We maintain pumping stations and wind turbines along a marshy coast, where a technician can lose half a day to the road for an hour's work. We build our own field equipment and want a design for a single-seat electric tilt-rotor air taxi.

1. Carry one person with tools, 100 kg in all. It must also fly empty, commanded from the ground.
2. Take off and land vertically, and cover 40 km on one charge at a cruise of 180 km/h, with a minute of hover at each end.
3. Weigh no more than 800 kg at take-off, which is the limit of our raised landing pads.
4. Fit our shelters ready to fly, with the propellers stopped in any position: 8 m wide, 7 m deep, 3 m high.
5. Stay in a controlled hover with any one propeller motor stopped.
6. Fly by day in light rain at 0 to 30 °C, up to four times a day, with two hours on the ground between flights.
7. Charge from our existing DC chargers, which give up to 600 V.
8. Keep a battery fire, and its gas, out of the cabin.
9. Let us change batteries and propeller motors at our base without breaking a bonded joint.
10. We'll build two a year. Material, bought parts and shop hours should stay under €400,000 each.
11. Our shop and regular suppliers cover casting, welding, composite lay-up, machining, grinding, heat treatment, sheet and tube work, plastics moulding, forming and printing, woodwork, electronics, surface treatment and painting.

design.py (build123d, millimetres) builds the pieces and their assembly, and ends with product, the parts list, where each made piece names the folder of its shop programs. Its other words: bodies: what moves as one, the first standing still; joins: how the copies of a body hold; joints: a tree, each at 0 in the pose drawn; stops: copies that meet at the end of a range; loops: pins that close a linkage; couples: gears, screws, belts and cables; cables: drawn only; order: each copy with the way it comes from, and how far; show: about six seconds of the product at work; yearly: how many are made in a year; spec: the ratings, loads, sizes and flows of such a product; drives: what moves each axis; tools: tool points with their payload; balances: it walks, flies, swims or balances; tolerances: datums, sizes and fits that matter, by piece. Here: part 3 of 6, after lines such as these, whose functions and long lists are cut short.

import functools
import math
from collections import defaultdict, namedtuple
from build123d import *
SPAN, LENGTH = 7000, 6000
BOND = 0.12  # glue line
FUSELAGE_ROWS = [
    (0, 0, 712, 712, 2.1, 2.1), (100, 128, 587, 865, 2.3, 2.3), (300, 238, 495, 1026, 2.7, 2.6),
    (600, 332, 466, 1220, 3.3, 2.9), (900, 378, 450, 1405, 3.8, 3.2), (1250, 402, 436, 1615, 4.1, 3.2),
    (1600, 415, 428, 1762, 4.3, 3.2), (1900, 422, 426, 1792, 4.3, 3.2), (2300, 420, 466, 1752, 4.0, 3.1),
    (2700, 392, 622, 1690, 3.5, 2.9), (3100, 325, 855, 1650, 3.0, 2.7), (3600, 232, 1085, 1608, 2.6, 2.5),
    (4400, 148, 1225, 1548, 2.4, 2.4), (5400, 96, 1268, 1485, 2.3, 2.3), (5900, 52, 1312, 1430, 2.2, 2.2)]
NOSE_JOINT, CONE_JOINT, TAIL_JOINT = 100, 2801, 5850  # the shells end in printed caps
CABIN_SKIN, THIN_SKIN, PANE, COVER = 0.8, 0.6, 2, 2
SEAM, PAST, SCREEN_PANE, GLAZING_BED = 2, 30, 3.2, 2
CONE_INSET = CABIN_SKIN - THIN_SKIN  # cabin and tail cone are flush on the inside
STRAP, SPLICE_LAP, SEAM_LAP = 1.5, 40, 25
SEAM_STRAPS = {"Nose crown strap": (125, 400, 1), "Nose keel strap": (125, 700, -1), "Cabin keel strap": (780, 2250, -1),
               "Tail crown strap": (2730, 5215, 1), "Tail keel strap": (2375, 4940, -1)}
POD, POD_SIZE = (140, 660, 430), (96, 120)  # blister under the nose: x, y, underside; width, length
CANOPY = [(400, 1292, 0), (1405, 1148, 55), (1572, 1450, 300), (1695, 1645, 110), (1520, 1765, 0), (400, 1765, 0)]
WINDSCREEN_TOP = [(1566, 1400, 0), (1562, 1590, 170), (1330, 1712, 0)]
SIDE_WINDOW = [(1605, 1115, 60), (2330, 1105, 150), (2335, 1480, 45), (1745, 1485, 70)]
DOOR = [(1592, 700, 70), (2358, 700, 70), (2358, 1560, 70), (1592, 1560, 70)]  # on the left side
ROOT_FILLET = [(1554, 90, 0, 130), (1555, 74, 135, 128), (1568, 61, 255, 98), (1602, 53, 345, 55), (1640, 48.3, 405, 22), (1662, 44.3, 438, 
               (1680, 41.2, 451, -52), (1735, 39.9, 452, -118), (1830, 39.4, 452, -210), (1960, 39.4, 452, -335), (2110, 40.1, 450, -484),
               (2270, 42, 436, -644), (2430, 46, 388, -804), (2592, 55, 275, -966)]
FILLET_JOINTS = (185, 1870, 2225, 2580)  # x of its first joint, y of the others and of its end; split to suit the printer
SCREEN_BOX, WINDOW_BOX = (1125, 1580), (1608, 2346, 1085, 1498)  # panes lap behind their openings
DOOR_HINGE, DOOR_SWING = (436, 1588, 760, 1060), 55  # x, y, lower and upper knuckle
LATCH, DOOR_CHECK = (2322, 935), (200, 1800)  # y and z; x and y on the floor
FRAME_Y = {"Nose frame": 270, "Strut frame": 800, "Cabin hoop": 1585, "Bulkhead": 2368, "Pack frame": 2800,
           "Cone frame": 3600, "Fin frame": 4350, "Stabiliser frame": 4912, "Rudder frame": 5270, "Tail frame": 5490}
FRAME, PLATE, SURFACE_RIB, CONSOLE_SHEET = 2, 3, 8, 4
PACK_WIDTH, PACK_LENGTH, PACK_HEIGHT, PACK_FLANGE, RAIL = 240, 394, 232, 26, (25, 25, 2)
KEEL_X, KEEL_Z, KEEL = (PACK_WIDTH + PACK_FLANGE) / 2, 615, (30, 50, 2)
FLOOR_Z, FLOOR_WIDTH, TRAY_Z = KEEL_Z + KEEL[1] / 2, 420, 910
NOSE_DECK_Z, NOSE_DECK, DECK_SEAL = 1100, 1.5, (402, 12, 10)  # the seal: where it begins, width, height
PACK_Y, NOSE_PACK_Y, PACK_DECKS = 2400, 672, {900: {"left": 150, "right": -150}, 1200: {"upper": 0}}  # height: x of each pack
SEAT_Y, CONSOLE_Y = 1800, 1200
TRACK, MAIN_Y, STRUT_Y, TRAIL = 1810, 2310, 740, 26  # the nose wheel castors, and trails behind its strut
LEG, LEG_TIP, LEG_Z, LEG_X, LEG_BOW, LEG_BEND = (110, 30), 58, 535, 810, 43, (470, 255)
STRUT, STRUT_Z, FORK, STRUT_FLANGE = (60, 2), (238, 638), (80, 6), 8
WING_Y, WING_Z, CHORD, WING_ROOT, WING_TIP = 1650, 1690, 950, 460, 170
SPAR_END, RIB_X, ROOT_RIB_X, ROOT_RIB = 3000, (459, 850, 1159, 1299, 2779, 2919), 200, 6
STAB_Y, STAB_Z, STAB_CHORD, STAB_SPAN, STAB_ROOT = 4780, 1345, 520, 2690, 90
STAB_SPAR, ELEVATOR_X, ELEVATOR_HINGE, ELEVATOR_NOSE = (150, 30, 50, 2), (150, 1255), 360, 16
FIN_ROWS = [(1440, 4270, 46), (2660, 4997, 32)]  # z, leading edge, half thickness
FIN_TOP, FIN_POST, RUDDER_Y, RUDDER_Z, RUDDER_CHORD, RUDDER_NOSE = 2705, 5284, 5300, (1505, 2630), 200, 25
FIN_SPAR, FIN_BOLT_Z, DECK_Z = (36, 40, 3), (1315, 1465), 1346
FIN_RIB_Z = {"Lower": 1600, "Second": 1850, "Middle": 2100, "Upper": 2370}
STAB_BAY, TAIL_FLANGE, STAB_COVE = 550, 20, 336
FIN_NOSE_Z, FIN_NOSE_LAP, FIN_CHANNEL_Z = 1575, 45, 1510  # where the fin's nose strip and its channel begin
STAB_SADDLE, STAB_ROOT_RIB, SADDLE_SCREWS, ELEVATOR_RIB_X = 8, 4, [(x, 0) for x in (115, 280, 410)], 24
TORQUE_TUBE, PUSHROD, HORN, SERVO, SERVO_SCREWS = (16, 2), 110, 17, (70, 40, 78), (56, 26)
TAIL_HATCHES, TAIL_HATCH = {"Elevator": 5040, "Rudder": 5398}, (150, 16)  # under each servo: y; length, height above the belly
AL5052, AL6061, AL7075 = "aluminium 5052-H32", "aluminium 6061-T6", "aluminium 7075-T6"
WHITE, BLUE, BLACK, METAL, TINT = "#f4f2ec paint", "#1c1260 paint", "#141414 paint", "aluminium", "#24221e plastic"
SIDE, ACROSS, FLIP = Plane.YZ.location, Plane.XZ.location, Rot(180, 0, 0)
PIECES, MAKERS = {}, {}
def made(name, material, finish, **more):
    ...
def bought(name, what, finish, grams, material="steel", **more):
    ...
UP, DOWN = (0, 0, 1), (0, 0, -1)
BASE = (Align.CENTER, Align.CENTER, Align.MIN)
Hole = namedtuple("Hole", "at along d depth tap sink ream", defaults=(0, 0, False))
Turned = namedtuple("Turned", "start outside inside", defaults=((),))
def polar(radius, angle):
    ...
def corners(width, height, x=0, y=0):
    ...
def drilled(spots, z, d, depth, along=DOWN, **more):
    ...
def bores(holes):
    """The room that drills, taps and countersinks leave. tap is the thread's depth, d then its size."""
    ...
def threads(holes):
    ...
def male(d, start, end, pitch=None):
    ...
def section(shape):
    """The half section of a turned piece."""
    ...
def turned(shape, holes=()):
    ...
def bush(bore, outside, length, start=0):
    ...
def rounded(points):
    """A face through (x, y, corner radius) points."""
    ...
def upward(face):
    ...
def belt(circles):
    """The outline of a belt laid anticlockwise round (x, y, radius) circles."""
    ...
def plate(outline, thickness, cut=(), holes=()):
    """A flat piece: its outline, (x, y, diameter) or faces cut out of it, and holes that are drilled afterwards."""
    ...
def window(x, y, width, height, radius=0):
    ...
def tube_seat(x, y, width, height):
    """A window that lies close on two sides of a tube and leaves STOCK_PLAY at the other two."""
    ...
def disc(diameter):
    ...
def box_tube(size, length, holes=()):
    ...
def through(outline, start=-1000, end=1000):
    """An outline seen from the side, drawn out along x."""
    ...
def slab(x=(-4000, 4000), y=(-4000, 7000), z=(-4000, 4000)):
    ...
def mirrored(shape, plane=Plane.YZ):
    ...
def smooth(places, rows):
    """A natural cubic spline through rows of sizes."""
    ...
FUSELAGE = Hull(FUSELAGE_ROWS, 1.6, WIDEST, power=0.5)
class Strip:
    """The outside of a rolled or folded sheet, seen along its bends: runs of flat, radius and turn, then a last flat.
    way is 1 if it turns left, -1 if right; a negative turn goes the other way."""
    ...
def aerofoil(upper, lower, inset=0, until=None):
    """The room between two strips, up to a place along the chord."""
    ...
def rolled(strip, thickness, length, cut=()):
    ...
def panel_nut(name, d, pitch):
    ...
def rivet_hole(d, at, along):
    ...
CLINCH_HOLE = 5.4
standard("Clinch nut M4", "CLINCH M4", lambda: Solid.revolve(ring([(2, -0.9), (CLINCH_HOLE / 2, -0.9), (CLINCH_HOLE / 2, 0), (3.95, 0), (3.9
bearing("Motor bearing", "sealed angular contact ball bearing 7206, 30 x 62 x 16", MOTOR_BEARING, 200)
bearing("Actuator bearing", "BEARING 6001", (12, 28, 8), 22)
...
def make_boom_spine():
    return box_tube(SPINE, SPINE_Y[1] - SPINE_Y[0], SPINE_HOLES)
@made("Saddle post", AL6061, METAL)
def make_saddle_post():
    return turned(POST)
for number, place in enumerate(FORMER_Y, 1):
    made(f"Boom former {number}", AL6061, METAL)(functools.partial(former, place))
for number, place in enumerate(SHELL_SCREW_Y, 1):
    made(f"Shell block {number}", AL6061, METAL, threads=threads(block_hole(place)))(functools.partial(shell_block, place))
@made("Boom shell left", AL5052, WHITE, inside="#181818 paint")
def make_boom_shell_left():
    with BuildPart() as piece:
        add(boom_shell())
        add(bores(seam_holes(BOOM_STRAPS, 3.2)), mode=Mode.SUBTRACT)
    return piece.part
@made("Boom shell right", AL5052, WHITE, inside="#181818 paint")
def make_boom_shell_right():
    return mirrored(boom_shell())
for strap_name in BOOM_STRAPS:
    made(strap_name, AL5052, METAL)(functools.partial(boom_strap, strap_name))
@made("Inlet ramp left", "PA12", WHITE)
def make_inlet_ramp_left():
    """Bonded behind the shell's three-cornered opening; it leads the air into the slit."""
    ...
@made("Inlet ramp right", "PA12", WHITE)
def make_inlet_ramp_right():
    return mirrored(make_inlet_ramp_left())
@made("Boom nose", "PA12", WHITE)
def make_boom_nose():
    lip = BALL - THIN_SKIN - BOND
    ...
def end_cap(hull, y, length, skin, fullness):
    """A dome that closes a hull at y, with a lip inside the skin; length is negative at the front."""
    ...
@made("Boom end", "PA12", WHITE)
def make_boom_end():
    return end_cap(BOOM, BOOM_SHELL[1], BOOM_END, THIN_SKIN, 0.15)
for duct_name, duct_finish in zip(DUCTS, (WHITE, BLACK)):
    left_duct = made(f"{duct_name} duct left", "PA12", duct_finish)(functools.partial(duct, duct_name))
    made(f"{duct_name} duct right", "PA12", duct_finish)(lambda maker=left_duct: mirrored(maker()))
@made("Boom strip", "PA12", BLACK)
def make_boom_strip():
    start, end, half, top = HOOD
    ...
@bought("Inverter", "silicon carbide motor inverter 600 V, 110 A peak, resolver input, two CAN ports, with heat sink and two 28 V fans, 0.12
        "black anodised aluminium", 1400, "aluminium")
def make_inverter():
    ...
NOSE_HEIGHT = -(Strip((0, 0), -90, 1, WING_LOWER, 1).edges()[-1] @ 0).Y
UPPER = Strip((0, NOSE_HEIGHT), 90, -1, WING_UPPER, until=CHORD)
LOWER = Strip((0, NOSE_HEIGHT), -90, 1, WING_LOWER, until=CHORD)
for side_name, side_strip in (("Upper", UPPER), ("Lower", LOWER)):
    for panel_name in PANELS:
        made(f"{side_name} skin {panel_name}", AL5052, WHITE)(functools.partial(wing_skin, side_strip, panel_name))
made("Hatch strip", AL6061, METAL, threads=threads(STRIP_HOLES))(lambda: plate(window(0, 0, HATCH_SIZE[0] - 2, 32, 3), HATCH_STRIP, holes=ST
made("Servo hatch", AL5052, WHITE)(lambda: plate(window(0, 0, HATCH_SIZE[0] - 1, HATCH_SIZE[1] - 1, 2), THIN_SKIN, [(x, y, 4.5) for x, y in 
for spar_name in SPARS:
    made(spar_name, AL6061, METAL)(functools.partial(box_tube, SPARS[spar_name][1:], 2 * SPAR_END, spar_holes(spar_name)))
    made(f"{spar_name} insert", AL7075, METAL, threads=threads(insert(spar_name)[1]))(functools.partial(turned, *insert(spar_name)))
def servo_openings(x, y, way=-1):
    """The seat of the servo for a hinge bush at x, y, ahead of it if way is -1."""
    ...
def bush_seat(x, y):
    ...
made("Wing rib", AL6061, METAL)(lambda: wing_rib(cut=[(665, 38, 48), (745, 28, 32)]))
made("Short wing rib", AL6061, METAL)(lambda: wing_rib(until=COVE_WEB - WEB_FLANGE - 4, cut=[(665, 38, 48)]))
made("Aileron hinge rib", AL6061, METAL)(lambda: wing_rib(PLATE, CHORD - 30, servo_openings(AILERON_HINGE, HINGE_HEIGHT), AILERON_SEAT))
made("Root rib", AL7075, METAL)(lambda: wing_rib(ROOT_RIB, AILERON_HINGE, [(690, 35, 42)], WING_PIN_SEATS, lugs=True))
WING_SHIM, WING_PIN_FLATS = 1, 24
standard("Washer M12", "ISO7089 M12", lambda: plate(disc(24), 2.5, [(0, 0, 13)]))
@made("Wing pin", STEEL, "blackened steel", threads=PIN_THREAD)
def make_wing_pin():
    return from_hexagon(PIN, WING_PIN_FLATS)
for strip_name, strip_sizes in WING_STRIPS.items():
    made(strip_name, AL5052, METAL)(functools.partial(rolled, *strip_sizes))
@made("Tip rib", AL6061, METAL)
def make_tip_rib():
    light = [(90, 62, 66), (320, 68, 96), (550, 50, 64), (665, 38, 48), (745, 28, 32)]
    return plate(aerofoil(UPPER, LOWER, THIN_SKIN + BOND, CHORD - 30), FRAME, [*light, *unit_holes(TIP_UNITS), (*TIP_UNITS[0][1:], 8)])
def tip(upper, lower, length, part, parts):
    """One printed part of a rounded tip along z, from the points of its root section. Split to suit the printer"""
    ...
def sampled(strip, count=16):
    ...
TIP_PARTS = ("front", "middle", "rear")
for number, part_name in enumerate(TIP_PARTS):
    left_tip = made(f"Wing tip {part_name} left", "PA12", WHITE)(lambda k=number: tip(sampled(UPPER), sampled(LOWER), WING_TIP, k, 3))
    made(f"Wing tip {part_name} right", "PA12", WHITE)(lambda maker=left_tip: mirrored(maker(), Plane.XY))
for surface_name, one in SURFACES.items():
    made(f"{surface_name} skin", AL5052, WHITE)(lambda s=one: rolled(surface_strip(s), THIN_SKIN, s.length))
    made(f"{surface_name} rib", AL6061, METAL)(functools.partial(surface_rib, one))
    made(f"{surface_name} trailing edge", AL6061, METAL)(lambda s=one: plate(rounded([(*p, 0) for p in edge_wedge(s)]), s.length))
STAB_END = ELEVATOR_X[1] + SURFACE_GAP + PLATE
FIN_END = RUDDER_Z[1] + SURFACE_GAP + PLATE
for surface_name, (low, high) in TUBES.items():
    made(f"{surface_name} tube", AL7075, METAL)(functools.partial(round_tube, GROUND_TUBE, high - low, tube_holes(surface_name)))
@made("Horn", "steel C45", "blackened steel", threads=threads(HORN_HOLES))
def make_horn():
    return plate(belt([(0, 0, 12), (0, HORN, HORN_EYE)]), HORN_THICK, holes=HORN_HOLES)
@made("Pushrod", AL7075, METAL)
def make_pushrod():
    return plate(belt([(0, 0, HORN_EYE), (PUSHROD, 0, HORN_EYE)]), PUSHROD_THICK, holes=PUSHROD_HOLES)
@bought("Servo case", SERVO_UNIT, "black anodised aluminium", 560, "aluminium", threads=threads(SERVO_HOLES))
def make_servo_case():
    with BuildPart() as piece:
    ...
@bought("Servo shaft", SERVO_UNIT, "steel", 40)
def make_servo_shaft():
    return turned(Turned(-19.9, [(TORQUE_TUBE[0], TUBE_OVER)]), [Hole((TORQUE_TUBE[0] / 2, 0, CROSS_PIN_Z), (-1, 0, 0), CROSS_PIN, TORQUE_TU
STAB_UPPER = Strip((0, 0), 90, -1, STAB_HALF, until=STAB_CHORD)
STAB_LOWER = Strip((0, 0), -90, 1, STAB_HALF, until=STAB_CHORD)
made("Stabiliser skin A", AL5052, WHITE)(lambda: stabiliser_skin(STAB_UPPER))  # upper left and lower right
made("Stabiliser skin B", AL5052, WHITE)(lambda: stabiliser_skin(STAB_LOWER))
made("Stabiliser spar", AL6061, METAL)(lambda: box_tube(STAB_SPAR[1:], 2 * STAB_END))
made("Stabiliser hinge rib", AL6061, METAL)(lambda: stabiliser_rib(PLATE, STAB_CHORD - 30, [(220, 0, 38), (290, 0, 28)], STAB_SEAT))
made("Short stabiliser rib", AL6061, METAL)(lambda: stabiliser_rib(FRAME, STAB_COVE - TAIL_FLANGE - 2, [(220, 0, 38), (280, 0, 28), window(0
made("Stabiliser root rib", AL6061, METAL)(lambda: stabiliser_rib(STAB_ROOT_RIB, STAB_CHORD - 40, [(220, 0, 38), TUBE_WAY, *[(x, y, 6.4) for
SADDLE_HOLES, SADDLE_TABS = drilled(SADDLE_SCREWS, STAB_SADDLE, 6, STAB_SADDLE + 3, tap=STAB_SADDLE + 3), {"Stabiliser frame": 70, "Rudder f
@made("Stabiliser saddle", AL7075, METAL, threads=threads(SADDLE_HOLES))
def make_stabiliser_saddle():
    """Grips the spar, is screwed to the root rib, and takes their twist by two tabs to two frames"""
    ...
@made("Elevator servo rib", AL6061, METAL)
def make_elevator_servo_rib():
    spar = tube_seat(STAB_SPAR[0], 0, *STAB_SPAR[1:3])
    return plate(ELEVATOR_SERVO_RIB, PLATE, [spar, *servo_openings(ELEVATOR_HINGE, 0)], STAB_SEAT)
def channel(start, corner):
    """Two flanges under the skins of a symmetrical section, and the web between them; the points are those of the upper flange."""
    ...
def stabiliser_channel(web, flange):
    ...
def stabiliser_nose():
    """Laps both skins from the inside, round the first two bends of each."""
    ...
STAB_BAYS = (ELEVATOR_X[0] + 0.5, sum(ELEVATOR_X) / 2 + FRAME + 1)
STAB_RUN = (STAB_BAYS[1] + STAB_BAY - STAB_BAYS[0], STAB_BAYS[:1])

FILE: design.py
STAB_STRIPS = {"Stabiliser nose strip": (stabiliser_nose(), THIN_SKIN, *STAB_RUN),
               "Stabiliser spar channel": (stabiliser_channel(STAB_SPAR[0] + STAB_SPAR[1] / 2 + BOND, TAIL_FLANGE), THIN_SKIN, STAB_BAY, STAB_BAYS),
               "Stabiliser cove channel": (stabiliser_channel(STAB_COVE, -TAIL_FLANGE), THIN_SKIN, *STAB_RUN)}
for strip_name, strip_sizes in STAB_STRIPS.items():
    made(strip_name, AL5052, METAL)(functools.partial(rolled, *strip_sizes[:3]))

FIN_SHAPE = [(0, 0), (0.008, 0.2), (0.03, 0.39), (0.08, 0.61), (0.16, 0.8), (0.28, 0.94), (0.42, 1), (0.6, 0.97), (0.8, 0.86), (1, 0.7)]  # place, thickness


def fin_side(z, inset=0):
    """The fin's left side at a height, as y and x, from the leading edge to the rudder post."""
    ends = []
    for _, front, half in FIN_ROWS:
        post = RUDDER_NOSE - FIN_SHAPE[-1][1] * half
        points = [Vector(front + place * (FIN_POST - front), thick * half + post * place ** 2) for place, thick in FIN_SHAPE]
        line = fin_line(points)
        ways = [line.tangent_at(line.param_at_point(p)) for p in points]
        slant = math.hypot(1, (FIN_ROWS[1][1] - FIN_ROWS[0][1]) / (FIN_ROWS[1][0] - FIN_ROWS[0][0]))
        ends.append([p + Vector(w.Y * slant * (p is not points[-1]), -w.X) * inset for p, w in zip(points, ways)])
    share = (z - FIN_ROWS[0][0]) / (FIN_ROWS[1][0] - FIN_ROWS[0][0])
    return [a + (b - a) * share for a, b in zip(*ends)]


def fin_line(points):
    ways = [Vector(0, (points[1] - points[0]).Y), (points[-1] - points[-2])]
    return Edge.make_spline(points, ways, parameters=list(range(len(points))), scale=False)


def fin_wall(depth=0):
    """The left side's sheet, so far under the surface."""
    wires = []
    for z in (FIN_ROWS[0][0], FIN_END):
        inner, outer = (fin_line(fin_side(z, depth + inset)) for inset in (THIN_SKIN, 0))
        edges = [inner, Edge.make_line(inner @ 1, outer @ 1), outer, Edge.make_line(outer @ 0, inner @ 0)]
        wires.append(Wire(edges).moved(Plane((0, 0, z), x_dir=(0, 1, 0), z_dir=DOWN).location))
    return Solid.make_loft(wires, ruled=True)


def fin_root():
    """What lies under the line where the fin stands on the tail cone, seen from the side."""
    points = []
    for k in range(len(FIN_SHAPE)):
        z = FIN_ROWS[0][0]
        for _ in range(5):
            y, x, _ = fin_side(z, THIN_SKIN)[k]
            z = FUSELAGE.crown(x, y) + BOND - CONE_INSET
        points.append(Vector(y, z))
    line = Edge.make_spline(points)
    back = [line @ 1, line @ 1 + line % 1 * 20, Vector(FIN_POST + 20, STAB_Z), Vector(FIN_ROWS[0][1] - 20, STAB_Z), line @ 0 - line % 0 * 120, line @ 0]
    return Face(Wire([line, *(Edge.make_line(a, b) for a, b in zip(back, back[1:]))]))


@made("Fin skin left", AL5052, WHITE)
def make_fin_skin_left():
    with BuildPart() as piece:
        add(fin_wall())
        add(through(fin_root(), -100, 100), mode=Mode.SUBTRACT)
        add(slab(x=(BOND, 100), z=(STAB_Z, FIN_END - BOND)), mode=Mode.INTERSECT)
    return piece.part


@made("Fin skin right", AL5052, WHITE)
def make_fin_skin_right():
    return mirrored(make_fin_skin_left())


FIN_STRIP_END = FIN_END - PLATE - 1


def fin_nose_edge(z):
    return fin_side(z)[0].X + FIN_NOSE_LAP


@made("Fin nose strip", AL5052, METAL)
def make_fin_nose_strip():
    """Joins the two skins from the inside along the leading edge"""
    ends = [(fin_nose_edge(z), z, 0) for z in (FIN_NOSE_Z, FIN_STRIP_END)]
    with BuildPart() as piece:
        add(fin_wall(THIN_SKIN + BOND))
        add(through(rounded(ends + [(y - 2 * FIN_NOSE_LAP, z, 0) for y, z, _ in ends[::-1]]), -100, 100), mode=Mode.INTERSECT)
        mirror(about=Plane.YZ)
    return piece.part


def under_fin_skin(y):
    line = fin_line(fin_side(FIN_CHANNEL_Z, THIN_SKIN + BOND))
    return line.intersect(Axis((y, 0, 0), (0, 1, 0)))[0].center()


# Bonded behind the spar, and to both skins
FIN_CHANNEL = channel(under_fin_skin(FIN_POST - 0.5), under_fin_skin(FRAME_Y["Rudder frame"] + BOND))
made("Fin spar channel", AL5052, METAL)(lambda: rolled(FIN_CHANNEL, THIN_SKIN, FIN_STRIP_END - FIN_CHANNEL_Z))
FIN_SPAR_Y, FIN_SPAR_Z = FRAME_Y["Rudder frame"] - FIN_SPAR[1] / 2, 1295
RUDDER_SEAT = bush_seat(RUDDER_Y, 0)


def fin_rib(z, thickness, hinge=False):
    line = fin_line(fin_side(z + thickness, THIN_SKIN + BOND + 0.03))
    end = line @ 1
    with BuildSketch() as outline:
        add(upward(Face(Wire([line, Edge.make_line(end, (end.X, -end.Y)), line.mirror(Plane.XZ)]))))
        if hinge:
            add(rounded([(end.X, -end.Y, 0), (RUDDER_Y + RUDDER_CHORD - 30, -4, 0), (RUDDER_Y + RUDDER_CHORD - 30, 4, 0), (end.X, end.Y, 0)]))
        else:
            add(window(FRAME_Y["Rudder frame"] + 49, 0, 100, 100), mode=Mode.SUBTRACT)
            add(window(fin_nose_edge(z + thickness) - 48, 0, 100, 100), mode=Mode.SUBTRACT)  # room for the nose strip
    light = [(y, 0, 36) for y in range(round((line @ 0).X) + 120, round(FIN_SPAR_Y) - 50, 70)]
    return plate(outline.sketch, thickness, [tube_seat(FIN_SPAR_Y, 0, FIN_SPAR[1], FIN_SPAR[0]), *light], RUDDER_SEAT if hinge else ())


for rib_name, rib_z in FIN_RIB_Z.items():
    made(f"{rib_name} fin rib", AL6061, METAL)(functools.partial(fin_rib, rib_z, FRAME))
made("Top fin rib", AL6061, METAL)(lambda: fin_rib(FIN_END - PLATE, PLATE, hinge=True))


def sleeved(at, along, across):
    """The holes across a tube for a flanged sleeve: it goes through the near wall and stands on the far one."""
    return [Hole(at, along, SLEEVE[0][0] + 0.2, 5), Hole(tuple(Vector(at) + Vector(along) * across), tuple(-Vector(along)), 9, 5)]


def flanged_sleeve(length):
    return Turned(0.1 - length, [(SLEEVE[0][0], 0), (20, SLEEVE_FLANGE)], [(9, SLEEVE_FLANGE)])


SLEEVE_FLANGE = 2
SLEEVES = {"Keel sleeve": KEEL[1] - KEEL[2], "Fin sleeve": FIN_SPAR[1] - FIN_SPAR[2]}
for sleeve_name, sleeve_length in SLEEVES.items():
    made(sleeve_name, AL6061, METAL)(functools.partial(turned, flanged_sleeve(sleeve_length)))
FIN_SPAR_HOLES = [hole for z in FIN_BOLT_Z for hole in sleeved((0, -FIN_SPAR[1] / 2, z - FIN_SPAR_Z), (0, 1, 0), FIN_SPAR[1])]
made("Fin spar", AL6061, METAL)(lambda: box_tube(FIN_SPAR, FIN_END - FIN_SPAR_Z, FIN_SPAR_HOLES))
RUDDER_SERVO_Y = RUDDER_Y + PUSHROD + 5
SERVO_PLATE_SCREWS = corners(50, 60, RUDDER_SERVO_Y)


@made("Rudder deck", AL6061, METAL)
def make_rudder_deck():
    start, end = FRAME_Y["Rudder frame"] + FRAME_THICK["Rudder frame"], FRAME_Y["Tail frame"]
    openings = [window(RUDDER_SERVO_Y, 0, SERVO[0] + 2, SERVO[1] + 2, 4), *[(x, y, CLINCH_HOLE) for x, y in SERVO_PLATE_SCREWS]]
    return plate(window((start + end) / 2, 0, end - start, 90), PLATE, openings, RUDDER_SEAT)


@made("Rudder servo plate", AL6061, METAL)
def make_rudder_servo_plate():
    """Screwed under the deck; it comes down through the hatch with its servo and horn"""
    return plate(window(RUDDER_SERVO_Y, 0, 76, 76, 6), PLATE, [*servo_openings(RUDDER_Y, 0, 1), *[(x, y, 4.5) for x, y in SERVO_PLATE_SCREWS]])


def fin_tip(part):
    side = [(p.X, p.Y) for p in fin_side(FIN_END)]
    side += [(FIN_POST + (RUDDER_Y + RUDDER_CHORD - FIN_POST) * share, RUDDER_NOSE * thick) for share, thick in ((0.3, 0.8), (0.65, 0.43), (1, 0.05))]
    return tip(side, [(x, -y) for x, y in side], FIN_TOP - FIN_END, part, 2)


for number, part_name in enumerate(TIP_PARTS[::2]):
    made(f"Stabiliser tip {part_name}", "PA12", WHITE)(lambda k=number: tip(sampled(STAB_UPPER), sampled(STAB_LOWER), STAB_SPAN / 2 - STAB_END, k, 2))
    made(f"Fin tip {part_name}", "PA12", WHITE)(functools.partial(fin_tip, number))

# ---------------------------------------------------------------- fuselage skins and glazing
UNDER_SKIN = CABIN_SKIN + BOND
PANE_INSET = UNDER_SKIN + GLAZING_BED
# Each pack's burst vent blows overboard through a hose: where it starts, 1 if aft, its lean to the left and its bend
VENT_HOSE, VENT_FLANGE, VENT_GAP, VENT_BEND, SOCKET = (42, 2), (58, 1), 6, (20, 80), (60, 165)
VENT_HOSES = {**{tag: ((x, PACK_Y + PACK_LENGTH + VENT_GAP, z + SOCKET[1]), 1, 0 if x else 6, 90) for z, deck in PACK_DECKS.items() for tag, x in deck.items()},
              "nose": ((0, NOSE_PACK_Y - PACK_LENGTH - VENT_GAP, FLOOR_Z + SOCKET[1]), -1, 11, 106)}


def vent_path(tag):
    start, aft, lean, bend = VENT_HOSES[tag]
    plane = Plane(start, x_dir=(0, aft, 0), z_dir=Vector(0, aft, 0).cross(Vector(*polar(1, 90 + lean)[:1], 0, polar(1, 90 + lean)[1])))
    return Wire(Strip((0, 0), 0, -1, [(*VENT_BEND, bend)], start[2] - 450).edges()).moved(plane.location)


def vent_outlet(tag):
    """The hole in the belly under a hose."""
    path = vent_path(tag)
    at, way = path @ 1, path % 1
    while FUSELAGE.surface(at.Y, FUSELAGE.beside_seam(abs(at.X), at.Y, -1)).Z > at.Z:
        at -= way / 2
    return Hole(tuple(at - way * 25), tuple(way), VENT_HOSE[0] - 2 * VENT_HOSE[1], 50)


def vent_hose(tag):
    """It ends in a flange that is bonded to the belly."""
    path, outlet = vent_path(tag), vent_outlet(tag)
    belly = max(NOSE_JOINT, (path @ 0).Y - 200), (path @ 0).Y + 200
    collar = bush(VENT_HOSE[0] - VENT_HOSE[1], VENT_FLANGE[0], 2 * outlet.depth, -outlet.depth / 2).moved(Plane(outlet.at, z_dir=outlet.along).location)
    with BuildPart() as piece:
        with BuildSketch(Plane(path @ 0, z_dir=path % 0)):
            Circle(VENT_HOSE[0] / 2)
            Circle(VENT_HOSE[0] / 2 - VENT_HOSE[1], mode=Mode.SUBTRACT)
        sweep(path=path)
        add(collar - FUSELAGE.solid(*belly, UNDER_SKIN + VENT_FLANGE[1]))
        add(FUSELAGE.solid(*belly, UNDER_SKIN), mode=Mode.INTERSECT)
    return piece.part


for hose_tag, hose_grams in {"left": 180, "right": 180, "upper": 310, "nose": 190}.items():
    bought(f"Vent hose {hose_tag}", "corrugated stainless steel hose 38 with end flange, made to length", "stainless steel", hose_grams, "stainless steel")(functools.partial(vent_hose, hose_tag))
POD_WAY = Hole((POD[0], POD[1] + 40, POD[2]), UP, 8, 70)


def shrunk(points, by=SEAM):
    with BuildSketch() as sketch:
        add(rounded(points))
        offset(amount=-by)
    return sketch.face()


def wing_notch():
    with BuildSketch() as sketch:
        add(aerofoil(UPPER, LOWER, -BOND, CHORD / 2))
        add(window(CHORD / 4 - BOND, NOSE_HEIGHT + 100, CHORD / 2, 200))
        add(window(0.7 * CHORD + 1, 100 - BOND, 0.6 * CHORD, 200))
    return sketch.face().moved(Pos(WING_Y, WING_Z))


LEG_SLOT, STRUT_HOLE, FAIRING_LAP = (LEG[0] + 4, LEG[1] + 12), STRUT[0] + 3, 18


def cabin_shell(opening):
    with BuildPart() as piece:
        add(FUSELAGE.skin(NOSE_JOINT, CONE_JOINT, CABIN_SKIN))
        for outline in (rounded(CANOPY), wing_notch(), rounded(opening), window(MAIN_Y, LEG_Z - 100, LEG_SLOT[0], LEG_SLOT[1] + 200, 2)):
            add(through(outline), mode=Mode.SUBTRACT)
        with Locations((0, STRUT_Y, 0)):
            Cylinder(STRUT_HOLE / 2, LEG_Z, align=BASE, mode=Mode.SUBTRACT)
    return piece.part


def pierced(shell, holes):
    with BuildPart() as piece:
        add(shell)
        add(bores(holes), mode=Mode.SUBTRACT)
    return piece.part


@made("Cabin shell left", AL5052, WHITE)
def make_cabin_shell_left():
    return pierced(cabin_shell(DOOR), [vent_outlet("nose"), POD_WAY])


@made("Cabin shell right", AL5052, WHITE)
def make_cabin_shell_right():
    return mirrored(cabin_shell(SIDE_WINDOW))


for strap_name, strap_run in SEAM_STRAPS.items():
    made(strap_name, AL5052, METAL)(functools.partial(FUSELAGE.strap, *strap_run, SEAM_LAP, UNDER_SKIN, STRAP))
SPLICE = (CONE_JOINT - SPLICE_LAP, CONE_JOINT + SPLICE_LAP)


@made("Splice strap left", AL5052, METAL)
def make_splice_strap_left():
    """Lies under both the cabin shell and the tail cone, and carries the tail's bending across their joint."""
    with BuildPart() as piece:
        add(FUSELAGE.skin(*SPLICE, STRAP, UNDER_SKIN))
        add(slab(x=(SEAM_LAP + 2, SPAN)), mode=Mode.INTERSECT)
    return piece.part


@made("Splice strap right", AL5052, METAL)
def make_splice_strap_right():
    return mirrored(make_splice_strap_left())


# The roof webs carry thrust and yaw from the roof beams into the skin
ROOF_X, ROOF = ROOT_RIB_X + ROOT_RIB + WING_SHIM, (1605, WING_Z - 2)
ROOF_WEB, ROOF_WEB_Y, ROOF_WEB_Z, ROOF_WEB_SLOPE, ROOF_WEB_BENDS = 1.2, (1600, 2240), (1572, 1636), 10, (12, 3)
ROOF_WEB_SCREWS = [(y, ROOF[1] - 8) for y in range(ROOF_WEB_Y[0] + 20, ROOF_WEB_Y[1], 100)]


def roof_web_line(y, inset, low=ROOF_WEB_Z[0], top=ROOF[1]):
    """Up the skin, in across to the roof beam and up its face, as x and z; inset counts from the side that is bonded to the skin."""
    first, last = (FUSELAGE.angle_at(y, z, UNDER_SKIN) for z in (low, ROOF_WEB_Z[1]))
    at, before = (FUSELAGE.point(y, angle, UNDER_SKIN) for angle in (last, last - 0.05))
    heading = math.degrees(math.atan2((at - before).Z, (at - before).X))

    def strip(flat, flange):
        return Strip((at.X, at.Z), heading, 1, [(0.5, ROOF_WEB_BENDS[0], 180 - ROOF_WEB_SLOPE - heading), (flat, ROOF_WEB_BENDS[1], ROOF_WEB_SLOPE - 90)], flange)

    flat = 1 + ((strip(1, 1).edges()[-1] @ 0).X - ROOF_X - ROOT_RIB - ROOF_WEB) / polar(1, ROOF_WEB_SLOPE)[0]
    web = strip(flat, top - (strip(flat, 1).edges()[-1] @ 0).Y).edges(inset)[1:]
    skin = [FUSELAGE.point(y, first + (last - first) * k / 4, UNDER_SKIN + inset) for k in range(4)]
    line = [Edge.make_spline([Vector(p.X, p.Z) for p in skin] + [web[0] @ 0], parameters=list(range(5))), *web]
    return [edge.moved(Pos(0, y, 0) * ACROSS) for edge in line]


@made("Roof web left", AL5052, METAL)
def make_roof_web_left():
    wires = []
    for y in FUSELAGE.stations(*ROOF_WEB_Y):
        outer, inner = (roof_web_line(y, inset) for inset in (0, ROOF_WEB))
        wires.append(Wire([*outer, Edge.make_line(outer[-1] @ 1, inner[-1] @ 1), *inner[::-1], Edge.make_line(inner[0] @ 0, outer[0] @ 0)]))
    return pierced(Solid.make_loft(wires) & slab(z=(ROOF_WEB_Z[0] + 1, WING_Z)), [Hole((ROOF_X, y, z), (1, 0, 0), 5.3, ROOT_RIB + 3) for y, z in ROOF_WEB_SCREWS])


@made("Roof web right", AL5052, METAL)
def make_roof_web_right():
    return mirrored(make_roof_web_left())


POD_SCREWS, POD_FLOOR = [(POD[0] + side * 23, POD[1] - 10) for side in (-1, 1)], 4


@made("Sensor blister", "PA12", WHITE)
def make_sensor_blister():
    """The height sensor looks down through its floor."""
    x, y, z = POD
    with BuildPart() as piece:
        for inset, mode in ((0, Mode.ADD), (COVER + 1, Mode.SUBTRACT)):
            body = Solid.extrude(window(x, y, POD_SIZE[0] - 2 * inset, POD_SIZE[1] - 2 * inset, 18 - inset).moved(Pos(0, 0, z + (POD_FLOOR if inset else 0))), (0, 0, 80))
            add(body.fillet(8 - inset, body.edges().group_by(Axis.Z)[0]), mode=mode)
        add(FUSELAGE.solid(y - POD_SIZE[1], y + POD_SIZE[1], -BOND), mode=Mode.SUBTRACT)
        add(bores(drilled(POD_SCREWS, z, 5.5, POD_FLOOR + 1, UP, sink=11.2)), mode=Mode.SUBTRACT)
    return piece.part


@made("Gear fairing left", "PA12", WHITE)
def make_gear_fairing_left():
    """Closes the channel in the belly where the main leg lies"""
    reach = LEG_SLOT[0] / 2 + FAIRING_LAP
    with BuildPart() as piece:
        add(FUSELAGE.skin(MAIN_Y - reach, MAIN_Y + reach, PLATE, -PLATE - BOND))
        add(slab(z=(0, LEG_Z + LEG_SLOT[1] / 2 + FAIRING_LAP)), mode=Mode.INTERSECT)
        add(through(window(MAIN_Y, LEG_Z, *LEG_SLOT, 2)), mode=Mode.SUBTRACT)
    return piece.part


@made("Gear fairing right", "PA12", WHITE)
def make_gear_fairing_right():
    return mirrored(make_gear_fairing_left())


FILLET_EDGE, FILLET_WALL = 1.1, 2.6  # how far its edges stand on the skins; they are faired in with filler

FILLET_REACH, FILLET_LIFT = 0.45, 0.045  # how far it follows each skin, and how it leaves it, as shares of its width
FILLET_PATH = smooth(range(1 - len(ROOT_FILLET), len(ROOT_FILLET)), [(y, 180 - angle, -x, around) for y, angle, x, around in ROOT_FILLET[:0:-1]] + ROOT_FILLET)
WING_SIDES = {1: Wire(UPPER.edges()), -1: Wire(LOWER.edges())}


@functools.cache
def fillet_curve(place):
    """Across the fillet from the cabin to the wing, nearly tangent to both; place counts the rows."""
    y, angle, x, around = FILLET_PATH(place)
    side = 1 if around > 0 else -1
    at, along = (read(abs(around), PositionMode.LENGTH) for read in (WING_SIDES[side].position_at, WING_SIDES[side].tangent_at))
    foot, top = FUSELAGE.surface(y, angle), Vector(x, WING_Y + at.X, WING_Z + at.Y)

    def handle(start, end, normal):
        chord = end - start
        return start + (chord - normal * chord.dot(normal)) * FILLET_REACH + normal * chord.length * FILLET_LIFT

    return Edge.make_bezier(foot, handle(foot, top, FUSELAGE.normal(y, angle)), handle(top, foot, Vector(0, -along.Y, along.X) * side), top)


def fillet_line(place, out):
    points = []
    for share in (k / 10 for k in range(11)):
        along = fillet_curve(place + 0.1) @ share - fillet_curve(place - 0.1) @ share
        points.append(fillet_curve(place) @ share + along.cross(fillet_curve(place) % share).normalized() * out)
    return Edge.make_spline(points, parameters=list(range(11)))


def root_fillet(first, last, box):
    """The part of the fillet that lies in a box, lofted from one row to another."""
    wires, count = [], round(3 * (last - first))
    for k in range(count + 1):
        outer, inner = (fillet_line(first + (last - first) * k / count, out) for out in (FILLET_EDGE, FILLET_EDGE - FILLET_WALL))
        wires.append(Wire([outer, Edge.make_line(outer @ 1, inner @ 1), inner, Edge.make_line(inner @ 0, outer @ 0)]))
    with BuildPart() as piece:
        add(Solid.make_loft(wires) & box)
        add(FUSELAGE.solid(WING_Y - 200, CONE_JOINT, -BOND), mode=Mode.SUBTRACT)
        add(through(aerofoil(UPPER, LOWER, -BOND).moved(Pos(WING_Y, WING_Z))), mode=Mode.SUBTRACT)
    return piece.part


made("Roof fillet", "PA12", WHITE)(lambda: root_fillet(-2, 2, slab(x=(-FILLET_JOINTS[0], FILLET_JOINTS[0]))))
FILLET_PARTS = {"front": (1, 9, (0, FILLET_JOINTS[1])), "middle": (8, 11, FILLET_JOINTS[1:3]), "rear": (10, 13, FILLET_JOINTS[2:])}
for part_name, (first_row, last_row, (front_y, rear_y)) in FILLET_PARTS.items():
    part_box = slab((FILLET_JOINTS[0] + BOND, SPAN), (front_y + BOND, rear_y))
    left_fillet = made(f"Root fillet {part_name} left", "PA12", WHITE)(functools.partial(root_fillet, first_row, last_row, part_box))
    made(f"Root fillet {part_name} right", "PA12", WHITE)(lambda maker=left_fillet: mirrored(maker()))


def stabiliser_opening(gap):
    return aerofoil(STAB_UPPER, STAB_LOWER, -gap, STAB_CHORD + 2).moved(Pos(STAB_Y, STAB_Z))


def belly(y, longer=0, higher=0):
    """The opening of a tail hatch, seen from the side and drawn out across."""
    half = (TAIL_HATCH[0] + longer) / 2
    top = [(at, FUSELAGE.surface(at, -90).Z + TAIL_HATCH[1] + higher, 4) for at in (y + half, y - half)]
    return through(rounded([(y - half, STAB_Z - 200, 0), (y + half, STAB_Z - 200, 0), *top]))


def belly_screws(y):
    """Where the screws of a tail hatch bear, and the way out from there."""
    spots = [FUSELAGE.surface(y + end * (TAIL_HATCH[0] / 2 - 10), -90) for end in (-1, 1)]
    return [tuple(spot) for spot in spots], tuple(Vector(1, 0, 0).cross(spots[0] - spots[1]).normalized())


def tail_hatch(y, frame):
    """The cover, flush with the skin, or the frame inside the skin that it is screwed to."""
    def under(inset):
        return FUSELAGE.solid(y - TAIL_HATCH[0], y + TAIL_HATCH[0], inset)

    spots, way = belly_screws(y)
    with BuildPart() as piece:
        add(under(UNDER_SKIN) & belly(y, 30, 12) if frame else under(0) & belly(y, -1.6, -0.6))
        add(under(12 if frame else COVER), mode=Mode.SUBTRACT)
        if frame:
            add(belly(y) - under(COVER + 0.05), mode=Mode.SUBTRACT)
            extrude(window(0, y, TAIL_HATCH[0] - 40, TAIL_HATCH[0] - 40, 10), STAB_Z, mode=Mode.SUBTRACT)
        add(bores([Hole(tuple(Vector(spot) + way), tuple(-Vector(way)), 3.3 if frame else 4.6, 16) for spot in spots]), mode=Mode.SUBTRACT)
    return piece.part


for hatch_name, place in TAIL_HATCHES.items():
    made(f"{hatch_name} hatch", "PA12", WHITE)(functools.partial(tail_hatch, place, False))
    made(f"{hatch_name} hatch frame", "PA12", "grey plastic")(functools.partial(tail_hatch, place, True))


@functools.cache
def tail_cone():
    post = [(y, FUSELAGE.crown(FIN_SPAR[0] / 2 + 1.5, y) - CABIN_SKIN) for y in (FIN_SPAR_Y - FIN_SPAR[1] / 2 - 4, RUDDER_Y + 16)]
    with BuildPart() as piece:
        add(FUSELAGE.skin(CONE_JOINT, TAIL_JOINT, THIN_SKIN, CONE_INSET))
        add([through(stabiliser_opening(1)), *map(belly, TAIL_HATCHES.values())], mode=Mode.SUBTRACT)
        add(through(rounded([(y, z, 0) for y, z in post + [(y, z + 20) for y, z in post[::-1]]])), mode=Mode.SUBTRACT)
    return piece.part


@made("Tail cone left", AL5052, WHITE)
def make_tail_cone_left():
    return pierced(tail_cone(), [vent_outlet("left"), vent_outlet("upper")])


@made("Tail cone right", AL5052, WHITE)
def make_tail_cone_right():
    return pierced(mirrored(tail_cone()), [vent_outlet("right")])


PROBE, PROBE_Z = Turned(1, [(10, 18), (26, 80)]), sum(FUSELAGE_ROWS[1][2:4]) / 2  # flush in the tip of the nose
bought("Air data probe", "flush five-hole air data probe with pressure sensors, 28 V, two CAN ports", "#f4f2ec plastic", 110, "aluminium")(lambda: turned(PROBE))


@made("Nose cap", "PA12", WHITE)
def make_nose_cap():
    with BuildPart() as piece:
        add(end_cap(FUSELAGE, NOSE_JOINT, -NOSE_JOINT, CABIN_SKIN, -0.05))
        with BuildSketch(Plane.XZ.offset(-PROBE.outside[0][1])), Locations((0, PROBE_Z)):
            Circle(9)
        extrude(amount=PROBE.outside[0][1] - 2.5)
        add(bores([Hole((0, 0, PROBE_Z), (0, 1, 0), PROBE.outside[0][0] + 0.2, 20)]), mode=Mode.SUBTRACT)
    return piece.part


@made("Tail cap", "PA12", WHITE)
def make_tail_cap():
    return end_cap(FUSELAGE, TAIL_JOINT, LENGTH - TAIL_JOINT, CABIN_SKIN, 0.2)


ARCH, DOOR_SKIN, SCREEN = (1300, 1750), (DOOR[0][0] - 30, DOOR[1][0] + 30), (400, SCREEN_BOX[1] + 40)


@made("Canopy arch", AL5052, WHITE)
def make_canopy_arch():
    glass = rounded([*WINDSCREEN_TOP, (1200, WINDSCREEN_TOP[-1][1], 0), (1200, WINDSCREEN_TOP[0][1], 0)])
    with BuildPart() as piece:
        add(FUSELAGE.solid(*ARCH))
        add(through(shrunk(CANOPY)), mode=Mode.INTERSECT)
        add(slab(z=(1490, 2000)), mode=Mode.INTERSECT)
        add([through(glass), through(rounded(DOOR), 0)], mode=Mode.SUBTRACT)
        add(FUSELAGE.solid(*ARCH, CABIN_SKIN), mode=Mode.SUBTRACT)
    return piece.part


def screen_layer(inset, thickness):
    with BuildPart() as piece:
        add(FUSELAGE.solid(*SCREEN, inset))
        add(slab(y=(0, SCREEN_BOX[1]), z=(SCREEN_BOX[0], 2000)), mode=Mode.INTERSECT)
        add(FUSELAGE.solid(*SCREEN, inset + thickness), mode=Mode.SUBTRACT)
    return piece.part


def window_layer(inset, thickness):
    with BuildPart() as piece:
        add(FUSELAGE.skin(*DOOR_SKIN, thickness, inset))
        add(slab(y=WINDOW_BOX[:2], z=WINDOW_BOX[2:]), mode=Mode.INTERSECT)
    return piece.part


# The panes lie on a soft bed, which lets the acrylic grow with heat
GLAZING_TAPE, BED = "acrylic foam glazing tape 2 mm, cut from the roll", (CABIN_SKIN + BOND / 2, GLAZING_BED)
SCREEN_GLASS = [*CANOPY[:2], (1566, 1439, 0), *WINDSCREEN_TOP[1:], (400, WINDSCREEN_TOP[-1][1], 0)]
bought("Windscreen bed", GLAZING_TAPE, "black rubber", 330, "foam rubber")(lambda: screen_layer(*BED) - through(rounded(SCREEN_GLASS)))
bought("Window bed left", GLAZING_TAPE, "black rubber", 90, "foam rubber")(lambda: window_layer(*BED) - through(rounded(SIDE_WINDOW)))
bought("Window bed right", GLAZING_TAPE, "black rubber", 90, "foam rubber")(lambda: mirrored(MAKERS["Window bed left"]()))


@made("Windscreen", "acrylic", TINT)
def make_windscreen():
    return screen_layer(PANE_INSET, SCREEN_PANE)


@made("Side window left", "acrylic", TINT)
def make_side_window_left():
    return window_layer(PANE_INSET, PANE)


@made("Side window right", "acrylic", TINT)
def make_side_window_right():
    return mirrored(make_side_window_left())


LATCH_D, LATCH_FLATS, LATCH_PAD, LATCH_X = 19, 16, 16, round(FUSELAGE.surface(LATCH[0], 0).X, 1)


@made("Door", AL5052, WHITE)
def make_door():
    with BuildPart() as piece:
        add(FUSELAGE.skin(*DOOR_SKIN, CABIN_SKIN))
        add(through(shrunk(DOOR)), mode=Mode.INTERSECT)
        add([through(rounded(SIDE_WINDOW)), through(disc(LATCH_D + 0.2).moved(Pos(*LATCH)))], mode=Mode.SUBTRACT)
    return piece.part


# Three ribs and two posts frame the door and its window
DOOR_RIB_Z, DOOR_RIB, CHECK_EYE = {"Lower": 790, "Upper": 1040, "Top": WINDOW_BOX[3] + 1}, 30, (396, DOOR_CHECK[1])
DOOR_POST_Y, DOOR_POST = {"Front": WINDOW_BOX[0] - PLATE - 1, "Rear": WINDOW_BOX[1] + 0.5}, 20
DOOR_SEAL, SILL = (8, 7, 3), (DOOR[0][1] - 14, 45)  # lap on the shell, lip under the door, thickness; height, depth


def stiffener(outer, depth, ends, cut=()):
    """A flat rib that follows points under the skin; ends is its depth at the first and last of them."""
    inner = [point - Vector(ends if point in (outer[0], outer[-1]) else depth, 0) for point in outer[::-1]]
    edges = [Edge.make_spline(outer), Edge.make_line(outer[-1], inner[0]), Edge.make_spline(inner), Edge.make_line(inner[-1], outer[0])]
    return plate(upward(Face(Wire(edges))), PLATE, cut)


def level_rib(z, start, end, depth, ends, cut=()):
    places = (start + (end - start) * k / 8 for k in range(9))
    return stiffener([Vector(min(FUSELAGE.across(y, z + up, CABIN_SKIN + BOND / 2) for up in (0, PLATE)), y) for y in places], depth, ends, cut)


def door_rib(name):
    depth, cut = (DOOR_POST, ()) if name == "Top" else (DOOR_RIB, [(*CHECK_EYE, 5)])
    return level_rib(DOOR_RIB_Z[name], DOOR_POST_Y["Front"] + PLATE + 0.1, DOOR_POST_Y["Rear"] - 0.1, depth, 14, cut)


def door_post(y):
    low, high = DOOR_RIB_Z["Lower"] - 20, DOOR_RIB_Z["Top"] + PLATE
    heights = (low + (high - low) * k / 8 for k in range(9))
    return stiffener([Vector(min(FUSELAGE.across(y + aft, z, CABIN_SKIN + BOND / 2) for aft in (0, PLATE)), z) for z in heights], DOOR_POST, 14)


for rib_name in DOOR_RIB_Z:
    made(f"{rib_name} door rib", AL6061, METAL)(functools.partial(door_rib, rib_name))
for post_name, place in DOOR_POST_Y.items():
    made(f"{post_name} door post", AL7075, METAL)(functools.partial(door_post, place))
made("Door sill", AL6061, METAL)(lambda: level_rib(SILL[0], FRAME_Y["Cabin hoop"] + PLATE + 0.1, FRAME_Y["Bulkhead"] - 0.1, SILL[1], SILL[1]))


@bought("Door seal", "EPDM lip seal 15 x 3, self-adhesive, cut from the roll", "black rubber", 110, "rubber")
def make_door_seal():
    lap, lip, thickness = DOOR_SEAL
    with BuildPart() as piece:
        add(FUSELAGE.skin(*DOOR_SKIN, thickness, CABIN_SKIN + BOND / 2))
        add(through(shrunk(DOOR, -lap) - shrunk(DOOR, lip)), mode=Mode.INTERSECT)
        add(slab(y=(FRAME_Y["Cabin hoop"] + PLATE + 0.2, LENGTH)), mode=Mode.INTERSECT)
    return piece.part


@made("Latch pad", "PA12", "grey plastic")
def make_latch_pad():
    with BuildPart() as piece:
        add(slab((LATCH_X - LATCH_PAD, LATCH_X + 10), (LATCH[0] - 40, LATCH[0] + 17), (LATCH[1] - 30, LATCH[1] + 30)))
        add(FUSELAGE.half(LATCH[0] - 90, LATCH[0] + 90, UNDER_SKIN), mode=Mode.INTERSECT)
        add(through(disc(LATCH_D + 0.4).moved(Pos(*LATCH))) & through(window(*LATCH, 30, LATCH_FLATS + 0.3)), mode=Mode.SUBTRACT)
    return piece.part


def hinge_leaf(bar_y, knuckle, levels, bore):
    """A bar bonded to the skin, with two knuckles on the door's axis"""
    x, y, low, high = DOOR_HINGE
    with BuildPart() as piece:
        add(slab((400, x - 10), bar_y, (low - 20, high + 20)))
        for z in levels:
            with BuildSketch(Plane.XY.offset(z)):
                add(knuckle)
                with Locations((x, y)):
                    Circle(bore / 2, mode=Mode.SUBTRACT)
            extrude(amount=19.8)
        add(FUSELAGE.half(y - 150, y + 150, -BOND), mode=Mode.SUBTRACT)
    return piece.part


@made("Fixed hinge leaf", "PA12", WHITE)
def make_fixed_hinge_leaf():
    x, y, low, high = DOOR_HINGE
    return hinge_leaf((y - 60, y - 13), belt([(x, y, 10), (x - 18, y - 36, 7)]), (low - 20, high + 0.2), 8.1)


@made("Door hinge leaf", "PA12", WHITE)
def make_door_hinge_leaf():
    x, y, low, high = DOOR_HINGE
    stop = polar(22, 180 + math.degrees(math.acos(6 / 22)) + DOOR_SWING)  # meets the fixed leaf when the door is open
    return hinge_leaf((y + 14, y + 70), belt([(x - 18, y + 40, 7), (x, y, 10), (x + stop[0], y + stop[1], 4)]), (low, high - 19.8), 8.3)


STRIKER_X = LATCH_X - 30


@made("Door striker", "PA12", "grey plastic")
def make_door_striker():
    """The cam rides up behind its lip, and the door's rear post closes in front of it."""
    with BuildPart() as piece:
        add(slab((STRIKER_X, LATCH_X - 7), (LATCH[0] + 20, FRAME_Y["Bulkhead"]), (LATCH[1] - 30, LATCH[1] + 30)))
        chamfer(piece.faces().sort_by(Axis.X)[0].edges().filter_by(Axis.Y), 4)
        add(slab((STRIKER_X + 6, LATCH_X), (LATCH[0], DOOR[1][0] - 4)), mode=Mode.SUBTRACT)
    return piece.part


LATCH_UNIT, LATCHED = "quarter-turn latch 19 with wing handle and detent", 90
panel_nut("Latch nut", LATCH_D, 1)


@bought("Latch body", LATCH_UNIT, "chrome", 40, "zinc", threads=male(LATCH_D, -29.9, 0, 1))
def make_latch_body():
    with BuildPart() as piece:
        revolve(section(Turned(-29.9, [(LATCH_D, 0.5), (26, 4)], [(12.06, 4)])), Axis.Z)
        add([slab(y=sorted((side * LATCH_FLATS / 2, side * LATCH_D)), z=(-30, 0)) for side in (-1, 1)], mode=Mode.SUBTRACT)
    return piece.part


CAM_Z, CAM_THICK, SQUARE = -30.1, 4, 8
CAM_HOLE = drilled([(0, 0)], CAM_Z - CAM_THICK + 0.3, 5, 16, UP, tap=14)


@bought("Latch handle", LATCH_UNIT, "chrome", 50, "zinc", threads=threads(CAM_HOLE))
def make_latch_handle():
    with BuildPart() as piece:
        with BuildSketch(Plane.XY.offset(4.1)):
            SlotOverall(56, 14, rotation=90)
        extrude(amount=14)
        with Locations((0, 0, CAM_Z)):
            Cylinder(6, 36, align=BASE)
            Box(SQUARE, SQUARE, 2 * (CAM_THICK - 0.3))
        add(bores(CAM_HOLE), mode=Mode.SUBTRACT)
    return piece.part


@made("Latch cam", "stainless steel 304", "stainless steel")
def make_latch_cam():
    """Its tail is the lever that opens the door from inside."""
    return plate(belt([(-70, 0, 8), (0, 0, 10), (33, 0, 7), (0, 0, 10)]), CAM_THICK, [window(0, 0, SQUARE + 0.2, SQUARE + 0.2)])


bought("Latch washer", "large washer ISO7093 M5, 15 x 1.2", "zinc steel", 1.4)(lambda: plate(disc(15), 1.2, [(0, 0, 5.3)]))


# ---------------------------------------------------------------- frames and floors
REAR_PACKS = [(x, z) for z, deck in PACK_DECKS.items() for x in deck.values()]
NOSE_CABLE_DROP = (-45, 880)
PACK_OPENING = PACK_WIDTH + 2 * PACK_FLANGE + 6
# The packs slide out forward through these openings once the seat, a post and the screwed cover are off: width, height of the deck
FIREWALLS = {"Lower": (2 * max(x for x, _ in REAR_PACKS) + PACK_OPENING, min(PACK_DECKS)), "Upper": (PACK_OPENING, max(PACK_DECKS))}
CHARGE_SOCKET, STRUT_WAYS, TAIL_WAY, RUDDER_WAY = (290, 1330), [(side * 70, KEEL_Z - 8) for side in (-1, 1)], (0, 1615), (48, 1400)
FRAME_THICK = {"Strut frame": PLATE, "Cabin hoop": PLATE, "Stabiliser frame": PLATE, "Rudder frame": 4}
PLUG_WAY, NOSE_WALL, NOSE_WALL_Z = 40, (490, 0.6), (FLOOR_Z - 8, NOSE_DECK_Z + NOSE_DECK)  # width, thickness
NOSE_WALL_SCREWS = [(side * x, z) for side in (-1, 1) for x, z in ((200, 660), (200, 790), (232, 920), (232, 1070))]


def unit_screws(length):
    return [(side * (length / 2 - 12), 0) for side in (-1, 1)]

# Boxes that are bought whole: what it is, size, grams, finish
UNITS = {"Distribution unit": ("high-voltage distribution unit 600 V, 4 separate channels with fused ties, fused outputs, switched charge input, insulation monitor, switched 28 V outputs",
                               (320, 110, 70), 3600, METAL),
         "Converter": ("DC converter 400-600 V to 28 V, 1.5 kW", (170, 100, 45), 1200, METAL),
         "Backup battery": ("lithium iron phosphate battery 25.6 V 30 Ah with protection, thermistor and switch", (150, 160, 180), 7200, "black plastic"),
         "Radio": ("data link radio with built-in antenna, 28 V, CAN", (90, 56, 26), 180, METAL),
         "Satellite receiver": ("satellite receiver with antenna, three-axis compass and barometer, 28 V, CAN", (70, 46, 20), 90, METAL),
         "Height sensor": ("radar altimeter 28 V, CAN", (70, 56, 22), 160, "black plastic"),
         "Display": ("flight display 7 inch, 28 V, CAN", (190, 125, 30), 700, "black plastic"),
         "Contactor": ("sealed DC contactor 900 V 200 A, coil 28 V with suppressor", (62, 54, 58), 430, "black plastic"),
         "Pack fuse": ("DC fuse 700 V 160 A in its holder, with isolated Hall-effect current sensor, 5 V", (76, 40, 36), 220, "white plastic"),
         "Precharge relay": ("precharge relay 900 V 10 A with 100 ohm resistor, coil 28 V", (56, 26, 28), 110, "black plastic"),
         "Tool locker": ("aluminium tool box 360 x 176 x 190 with latches, lid hinged at the back, two feet tapped M5", (360, 176, 190), 2000, METAL)}
BULKHEAD_UNITS = [("Distribution unit", 0, 1500), ("Converter", -150, 760), ("Converter", 150, 760)]
TRAY_Y = (412, 725)
TRAY_UNITS = [("Backup battery", -105, 600)]
LOCKER_UNITS = [("Tool locker", 0, 2099)]  # on the rear floor, under the slope of the seat's back


def unit_holes(units):
    return [(x + u, y + v, 5.5) for name, x, y in units for u, v in unit_screws(UNITS[name][1][0])]


def boxed_unit(size):
    with BuildPart() as piece:
        Box(*size, align=BASE)
        fillet(piece.edges().filter_by(Axis.Z), 6)
        chamfer(piece.faces().sort_by(Axis.Z)[-1].edges(), 2)
        add(bores(drilled(unit_screws(size[0]), 0, 5, 11, UP, tap=11)), mode=Mode.SUBTRACT)
    return piece.part


for unit_name, (unit_is, unit_size, unit_grams, unit_finish) in UNITS.items():
    bought(unit_name, unit_is, unit_finish, unit_grams, "aluminium",
           threads=threads(drilled(unit_screws(unit_size[0]), 0, 5, 11, UP, tap=11)))(functools.partial(boxed_unit, unit_size))


def firewall_screws(name):
    width, z = FIREWALLS[name]
    return [(side * (width / 2 + 12), z + up) for side in (-1, 1) for up in (20, 115, 210)]


def rail_seats(places):
    return [tube_seat(x + side * KEEL_X, z - RAIL[1] / 2, *RAIL[:2]) for x, z in places for side in (-1, 1)]


def firewall(name):
    """Laps its opening all round and closes over the rails' ends; it is bedded in fireproof sealant."""
    width, z = FIREWALLS[name]
    sockets = [(x + SOCKET[0], z + SOCKET[1], PLUG_WAY) for x in PACK_DECKS[z].values()]
    return plate(window(0, z + 105, width + 48, 276, 6), FRAME, sockets + [(x, y, 4.5) for x, y in firewall_screws(name)])


@made("Nose firewall", "stainless steel 304", "stainless steel")
def make_nose_firewall():
    """With the strut frame and the nose deck it shuts the nose bay off from the cabin; its edges and its cable are sealed with fireproof sealant."""
    keels = [window(side * KEEL_X, KEEL_Z, KEEL[0] + 2, KEEL[1] + 1) for side in (-1, 1)]
    holes = [(-SOCKET[0], FLOOR_Z + SOCKET[1], PLUG_WAY), *[(x, z, 4.5) for x, z in NOSE_WALL_SCREWS]]
    outline = window(0, sum(NOSE_WALL_Z) / 2, NOSE_WALL[0], NOSE_WALL_Z[1] - NOSE_WALL_Z[0], 4)
    return plate(outline, NOSE_WALL[1], [*keels, *holes])


@made("Nose deck", "stainless steel 304", BLACK)
def make_nose_deck():
    start, end = 420, FRAME_Y["Strut frame"] + PLATE
    places = (start + (end - start) * (k / 12) ** 2.5 for k in range(13))
    side = Edge.make_spline([Vector(FUSELAGE.across(y, NOSE_DECK_Z + NOSE_DECK, UNDER_SKIN), y) for y in places])
    other = side.mirror(Plane.YZ)
    return plate(upward(Face(Wire([side, Edge.make_line(side @ 1, other @ 1), other, Edge.make_line(other @ 0, side @ 0)]))), NOSE_DECK)


def deck_seal():
    start, width, height = DECK_SEAL
    with BuildPart() as piece:
        add(FUSELAGE.skin(start, FRAME_Y["Strut frame"], width, UNDER_SKIN))
        add(slab(z=(NOSE_DECK_Z - height, NOSE_DECK_Z - BOND)), mode=Mode.INTERSECT)
    return piece.part


FIRE_SEAL = "fire-retardant silicone sponge strip 12 x 10, cut from the roll"
bought("Deck seal left", FIRE_SEAL, "red rubber", 35, "silicone rubber")(deck_seal)
bought("Deck seal right", FIRE_SEAL, "red rubber", 35, "silicone rubber")(lambda: mirrored(deck_seal()))


for wall_name in FIREWALLS:
    made(f"{wall_name} firewall", "stainless steel 304", "stainless steel")(functools.partial(firewall, wall_name))


def frame(name):
    y, thickness = FRAME_Y[name], FRAME_THICK.get(name, FRAME)
    inset = CABIN_SKIN + BOND / 2 + (STRAP + BOND if name == "Pack frame" else 0)
    keels = [tube_seat(side * KEEL_X, KEEL_Z, *KEEL[:2]) for side in (-1, 1)]
    rails, tray_rails = rail_seats(REAR_PACKS), rail_seats([(0, TRAY_Z)])
    roof = [window(side * (ROOF_X + ROOT_RIB / 2), sum(ROOF) / 2, ROOT_RIB + 0.2, ROOF[1] - ROOF[0] + 0.2) for side in (-1, 1)]
    saddles = [window(side * (STAB_ROOT - STAB_SADDLE + 50), STAB_Z, 100, SADDLE_TABS.get(name, 1)) for side in (-1, 1)]
    openings = [window(0, z + 119, width, PACK_HEIGHT + 6) for width, z in FIREWALLS.values()]
    openings += [(x, z, CLINCH_HOLE) for wall in FIREWALLS for x, z in firewall_screws(wall)]
    vents = [(x, z, VENT_HOSE[0] + 0.2) for (x, at, z), *_ in VENT_HOSES.values() if abs(at - y) <= thickness]
    straps = [FUSELAGE.strap_notch(y, thickness, way, SEAM_LAP, UNDER_SKIN + STRAP, 2 * SEAM_LAP + 3) for start, end, way in SEAM_STRAPS.values() if start < y < end]
    cut = {
        "Nose frame": lambda: [*keels, *tray_rails, window(0, 710, 390, 110, 50), window(0, 580, 150, 70, 30), window(0, 910, 140, 90, 30)],
        # The nose pack slides out aft, lifted over the strut's bolts, and the tray above it likewise
        "Strut frame": lambda: [*keels, *tray_rails, window(0, NOSE_DECK_Z + 500, 900, 1000), window(0, TRAY_Z + 200, 440, 400, 4),
                                window(0, FLOOR_Z + 123, PACK_WIDTH + 4, 246, 12), window(0, FLOOR_Z + 15, PACK_OPENING, 30),
                                *[(*way, 40) for way in STRUT_WAYS], *[(x, z, CLINCH_HOLE) for x, z in NOSE_WALL_SCREWS]],
        "Cabin hoop": lambda: [*keels, *roof, rounded([(-350, 665, 150), (350, 665, 150), (335, 1585, 150), (-335, 1585, 150)]), window(0, 560, 170, 110, 40)],
        "Bulkhead": lambda: [*keels, *rails, *roof, *openings, *unit_holes(BULKHEAD_UNITS), window(0, ROOF[1] + 100, 900, 200),
                             (*TAIL_WAY, 40), (*CHARGE_SOCKET, 30.2)],
        "Pack frame": lambda: [*rails, *[window(x, z + 70, 230, 100, 45) for x, z in REAR_PACKS],
                               window(0, 1540, 360, 150, 70), window(0, 795, 300, 90, 44)],
        "Cone frame": lambda: [FUSELAGE.frame(y, thickness, 40)],
        "Fin frame": lambda: [FUSELAGE.frame(y, thickness, 35)],
        "Stabiliser frame": lambda: [*saddles, (0, 1440, 90)],
        "Rudder frame": lambda: [*saddles, (*RUDDER_WAY, 20), *[(0, z, 8.4) for z in FIN_BOLT_Z]],
        "Tail frame": lambda: [(0, 1410, 70)]}[name]()
    return plate(FUSELAGE.frame(y, thickness, inset), thickness, cut + vents + straps)


for frame_name in FRAME_Y:
    made(frame_name, AL6061, METAL)(functools.partial(frame, frame_name))

KEEL_Y = (FRAME_Y["Nose frame"] - 8, FRAME_Y["Bulkhead"] + 10)
# The rails end just inside the frames' cabin faces, so that the firewalls close over them
RAIL_Y, PACK_BOLT_Y = (FRAME_Y["Bulkhead"] + 0.2, FRAME_Y["Pack frame"] + 10), (40, PACK_LENGTH - 18)
TRAY_RAIL, TRAY_BOLT_Y, BEAM_HALF = FRAME_Y["Strut frame"] + PLATE - 0.2 - KEEL_Y[0], (422, 715), 285
STRUT_PLATE, STRUT_BOLT_Y, BEAM_BOLT_Y = (100, 20), [STRUT_Y + y for y in (-38, 38)], [MAIN_Y + y for y in (-25, 25)]
UPPER_PLATE_Z, LOWER_PLATE_Z = FLOOR_Z - 2 - STRUT_PLATE[1], KEEL_Z - KEEL[1] / 2 - STRUT_PLATE[1]
SIDE_BOLT_Y, SIDE_BOLT_Z = [STRUT_Y + y for y in (-20, 20)], UPPER_PLATE_Z + STRUT_PLATE[1] / 2
FLOOR_BOLT_Y = {"Front": (850, 1550), "Rear": (1600, 2198)}  # each floor lifts out with what stands on it
SEAT_SCREWS = corners(2 * KEEL_X, 240)
SEAT_BOLT_Y = sorted({SEAT_Y + y for _, y in SEAT_SCREWS})  # the seat is bolted through the keels


def top_nuts(d, section, places):
    """Keels and rails lie along their own z, with their y down."""
    return [rivet_hole(d, (0, -section[1] / 2, place), (0, 1, 0)) for place in places]


RAIL_HOLES, TRAY_RAIL_HOLES = top_nuts(6, RAIL, [PACK_Y + y - RAIL_Y[0] for y in PACK_BOLT_Y]), top_nuts(4, RAIL, [y - KEEL_Y[0] for y in TRAY_BOLT_Y])
KEEL_HOLES = (top_nuts(6, KEEL, [NOSE_PACK_Y - y - KEEL_Y[0] for y in PACK_BOLT_Y] + [y - KEEL_Y[0] for pair in FLOOR_BOLT_Y.values() for y in pair])
              + [hole for way, places in ((1, STRUT_BOLT_Y + BEAM_BOLT_Y), (-1, SEAT_BOLT_Y)) for y in places
                 for hole in sleeved((0, -way * KEEL[1] / 2, y - KEEL_Y[0]), (0, way, 0), KEEL[1])]
              + [Hole((KEEL[0] / 2, KEEL_Z - SIDE_BOLT_Z, y - KEEL_Y[0]), (-1, 0, 0), SLEEVE[0][0] + 0.2, KEEL[0] + 2) for y in SIDE_BOLT_Y])
SIDE_SLEEVE = KEEL[0]  # these go through both walls
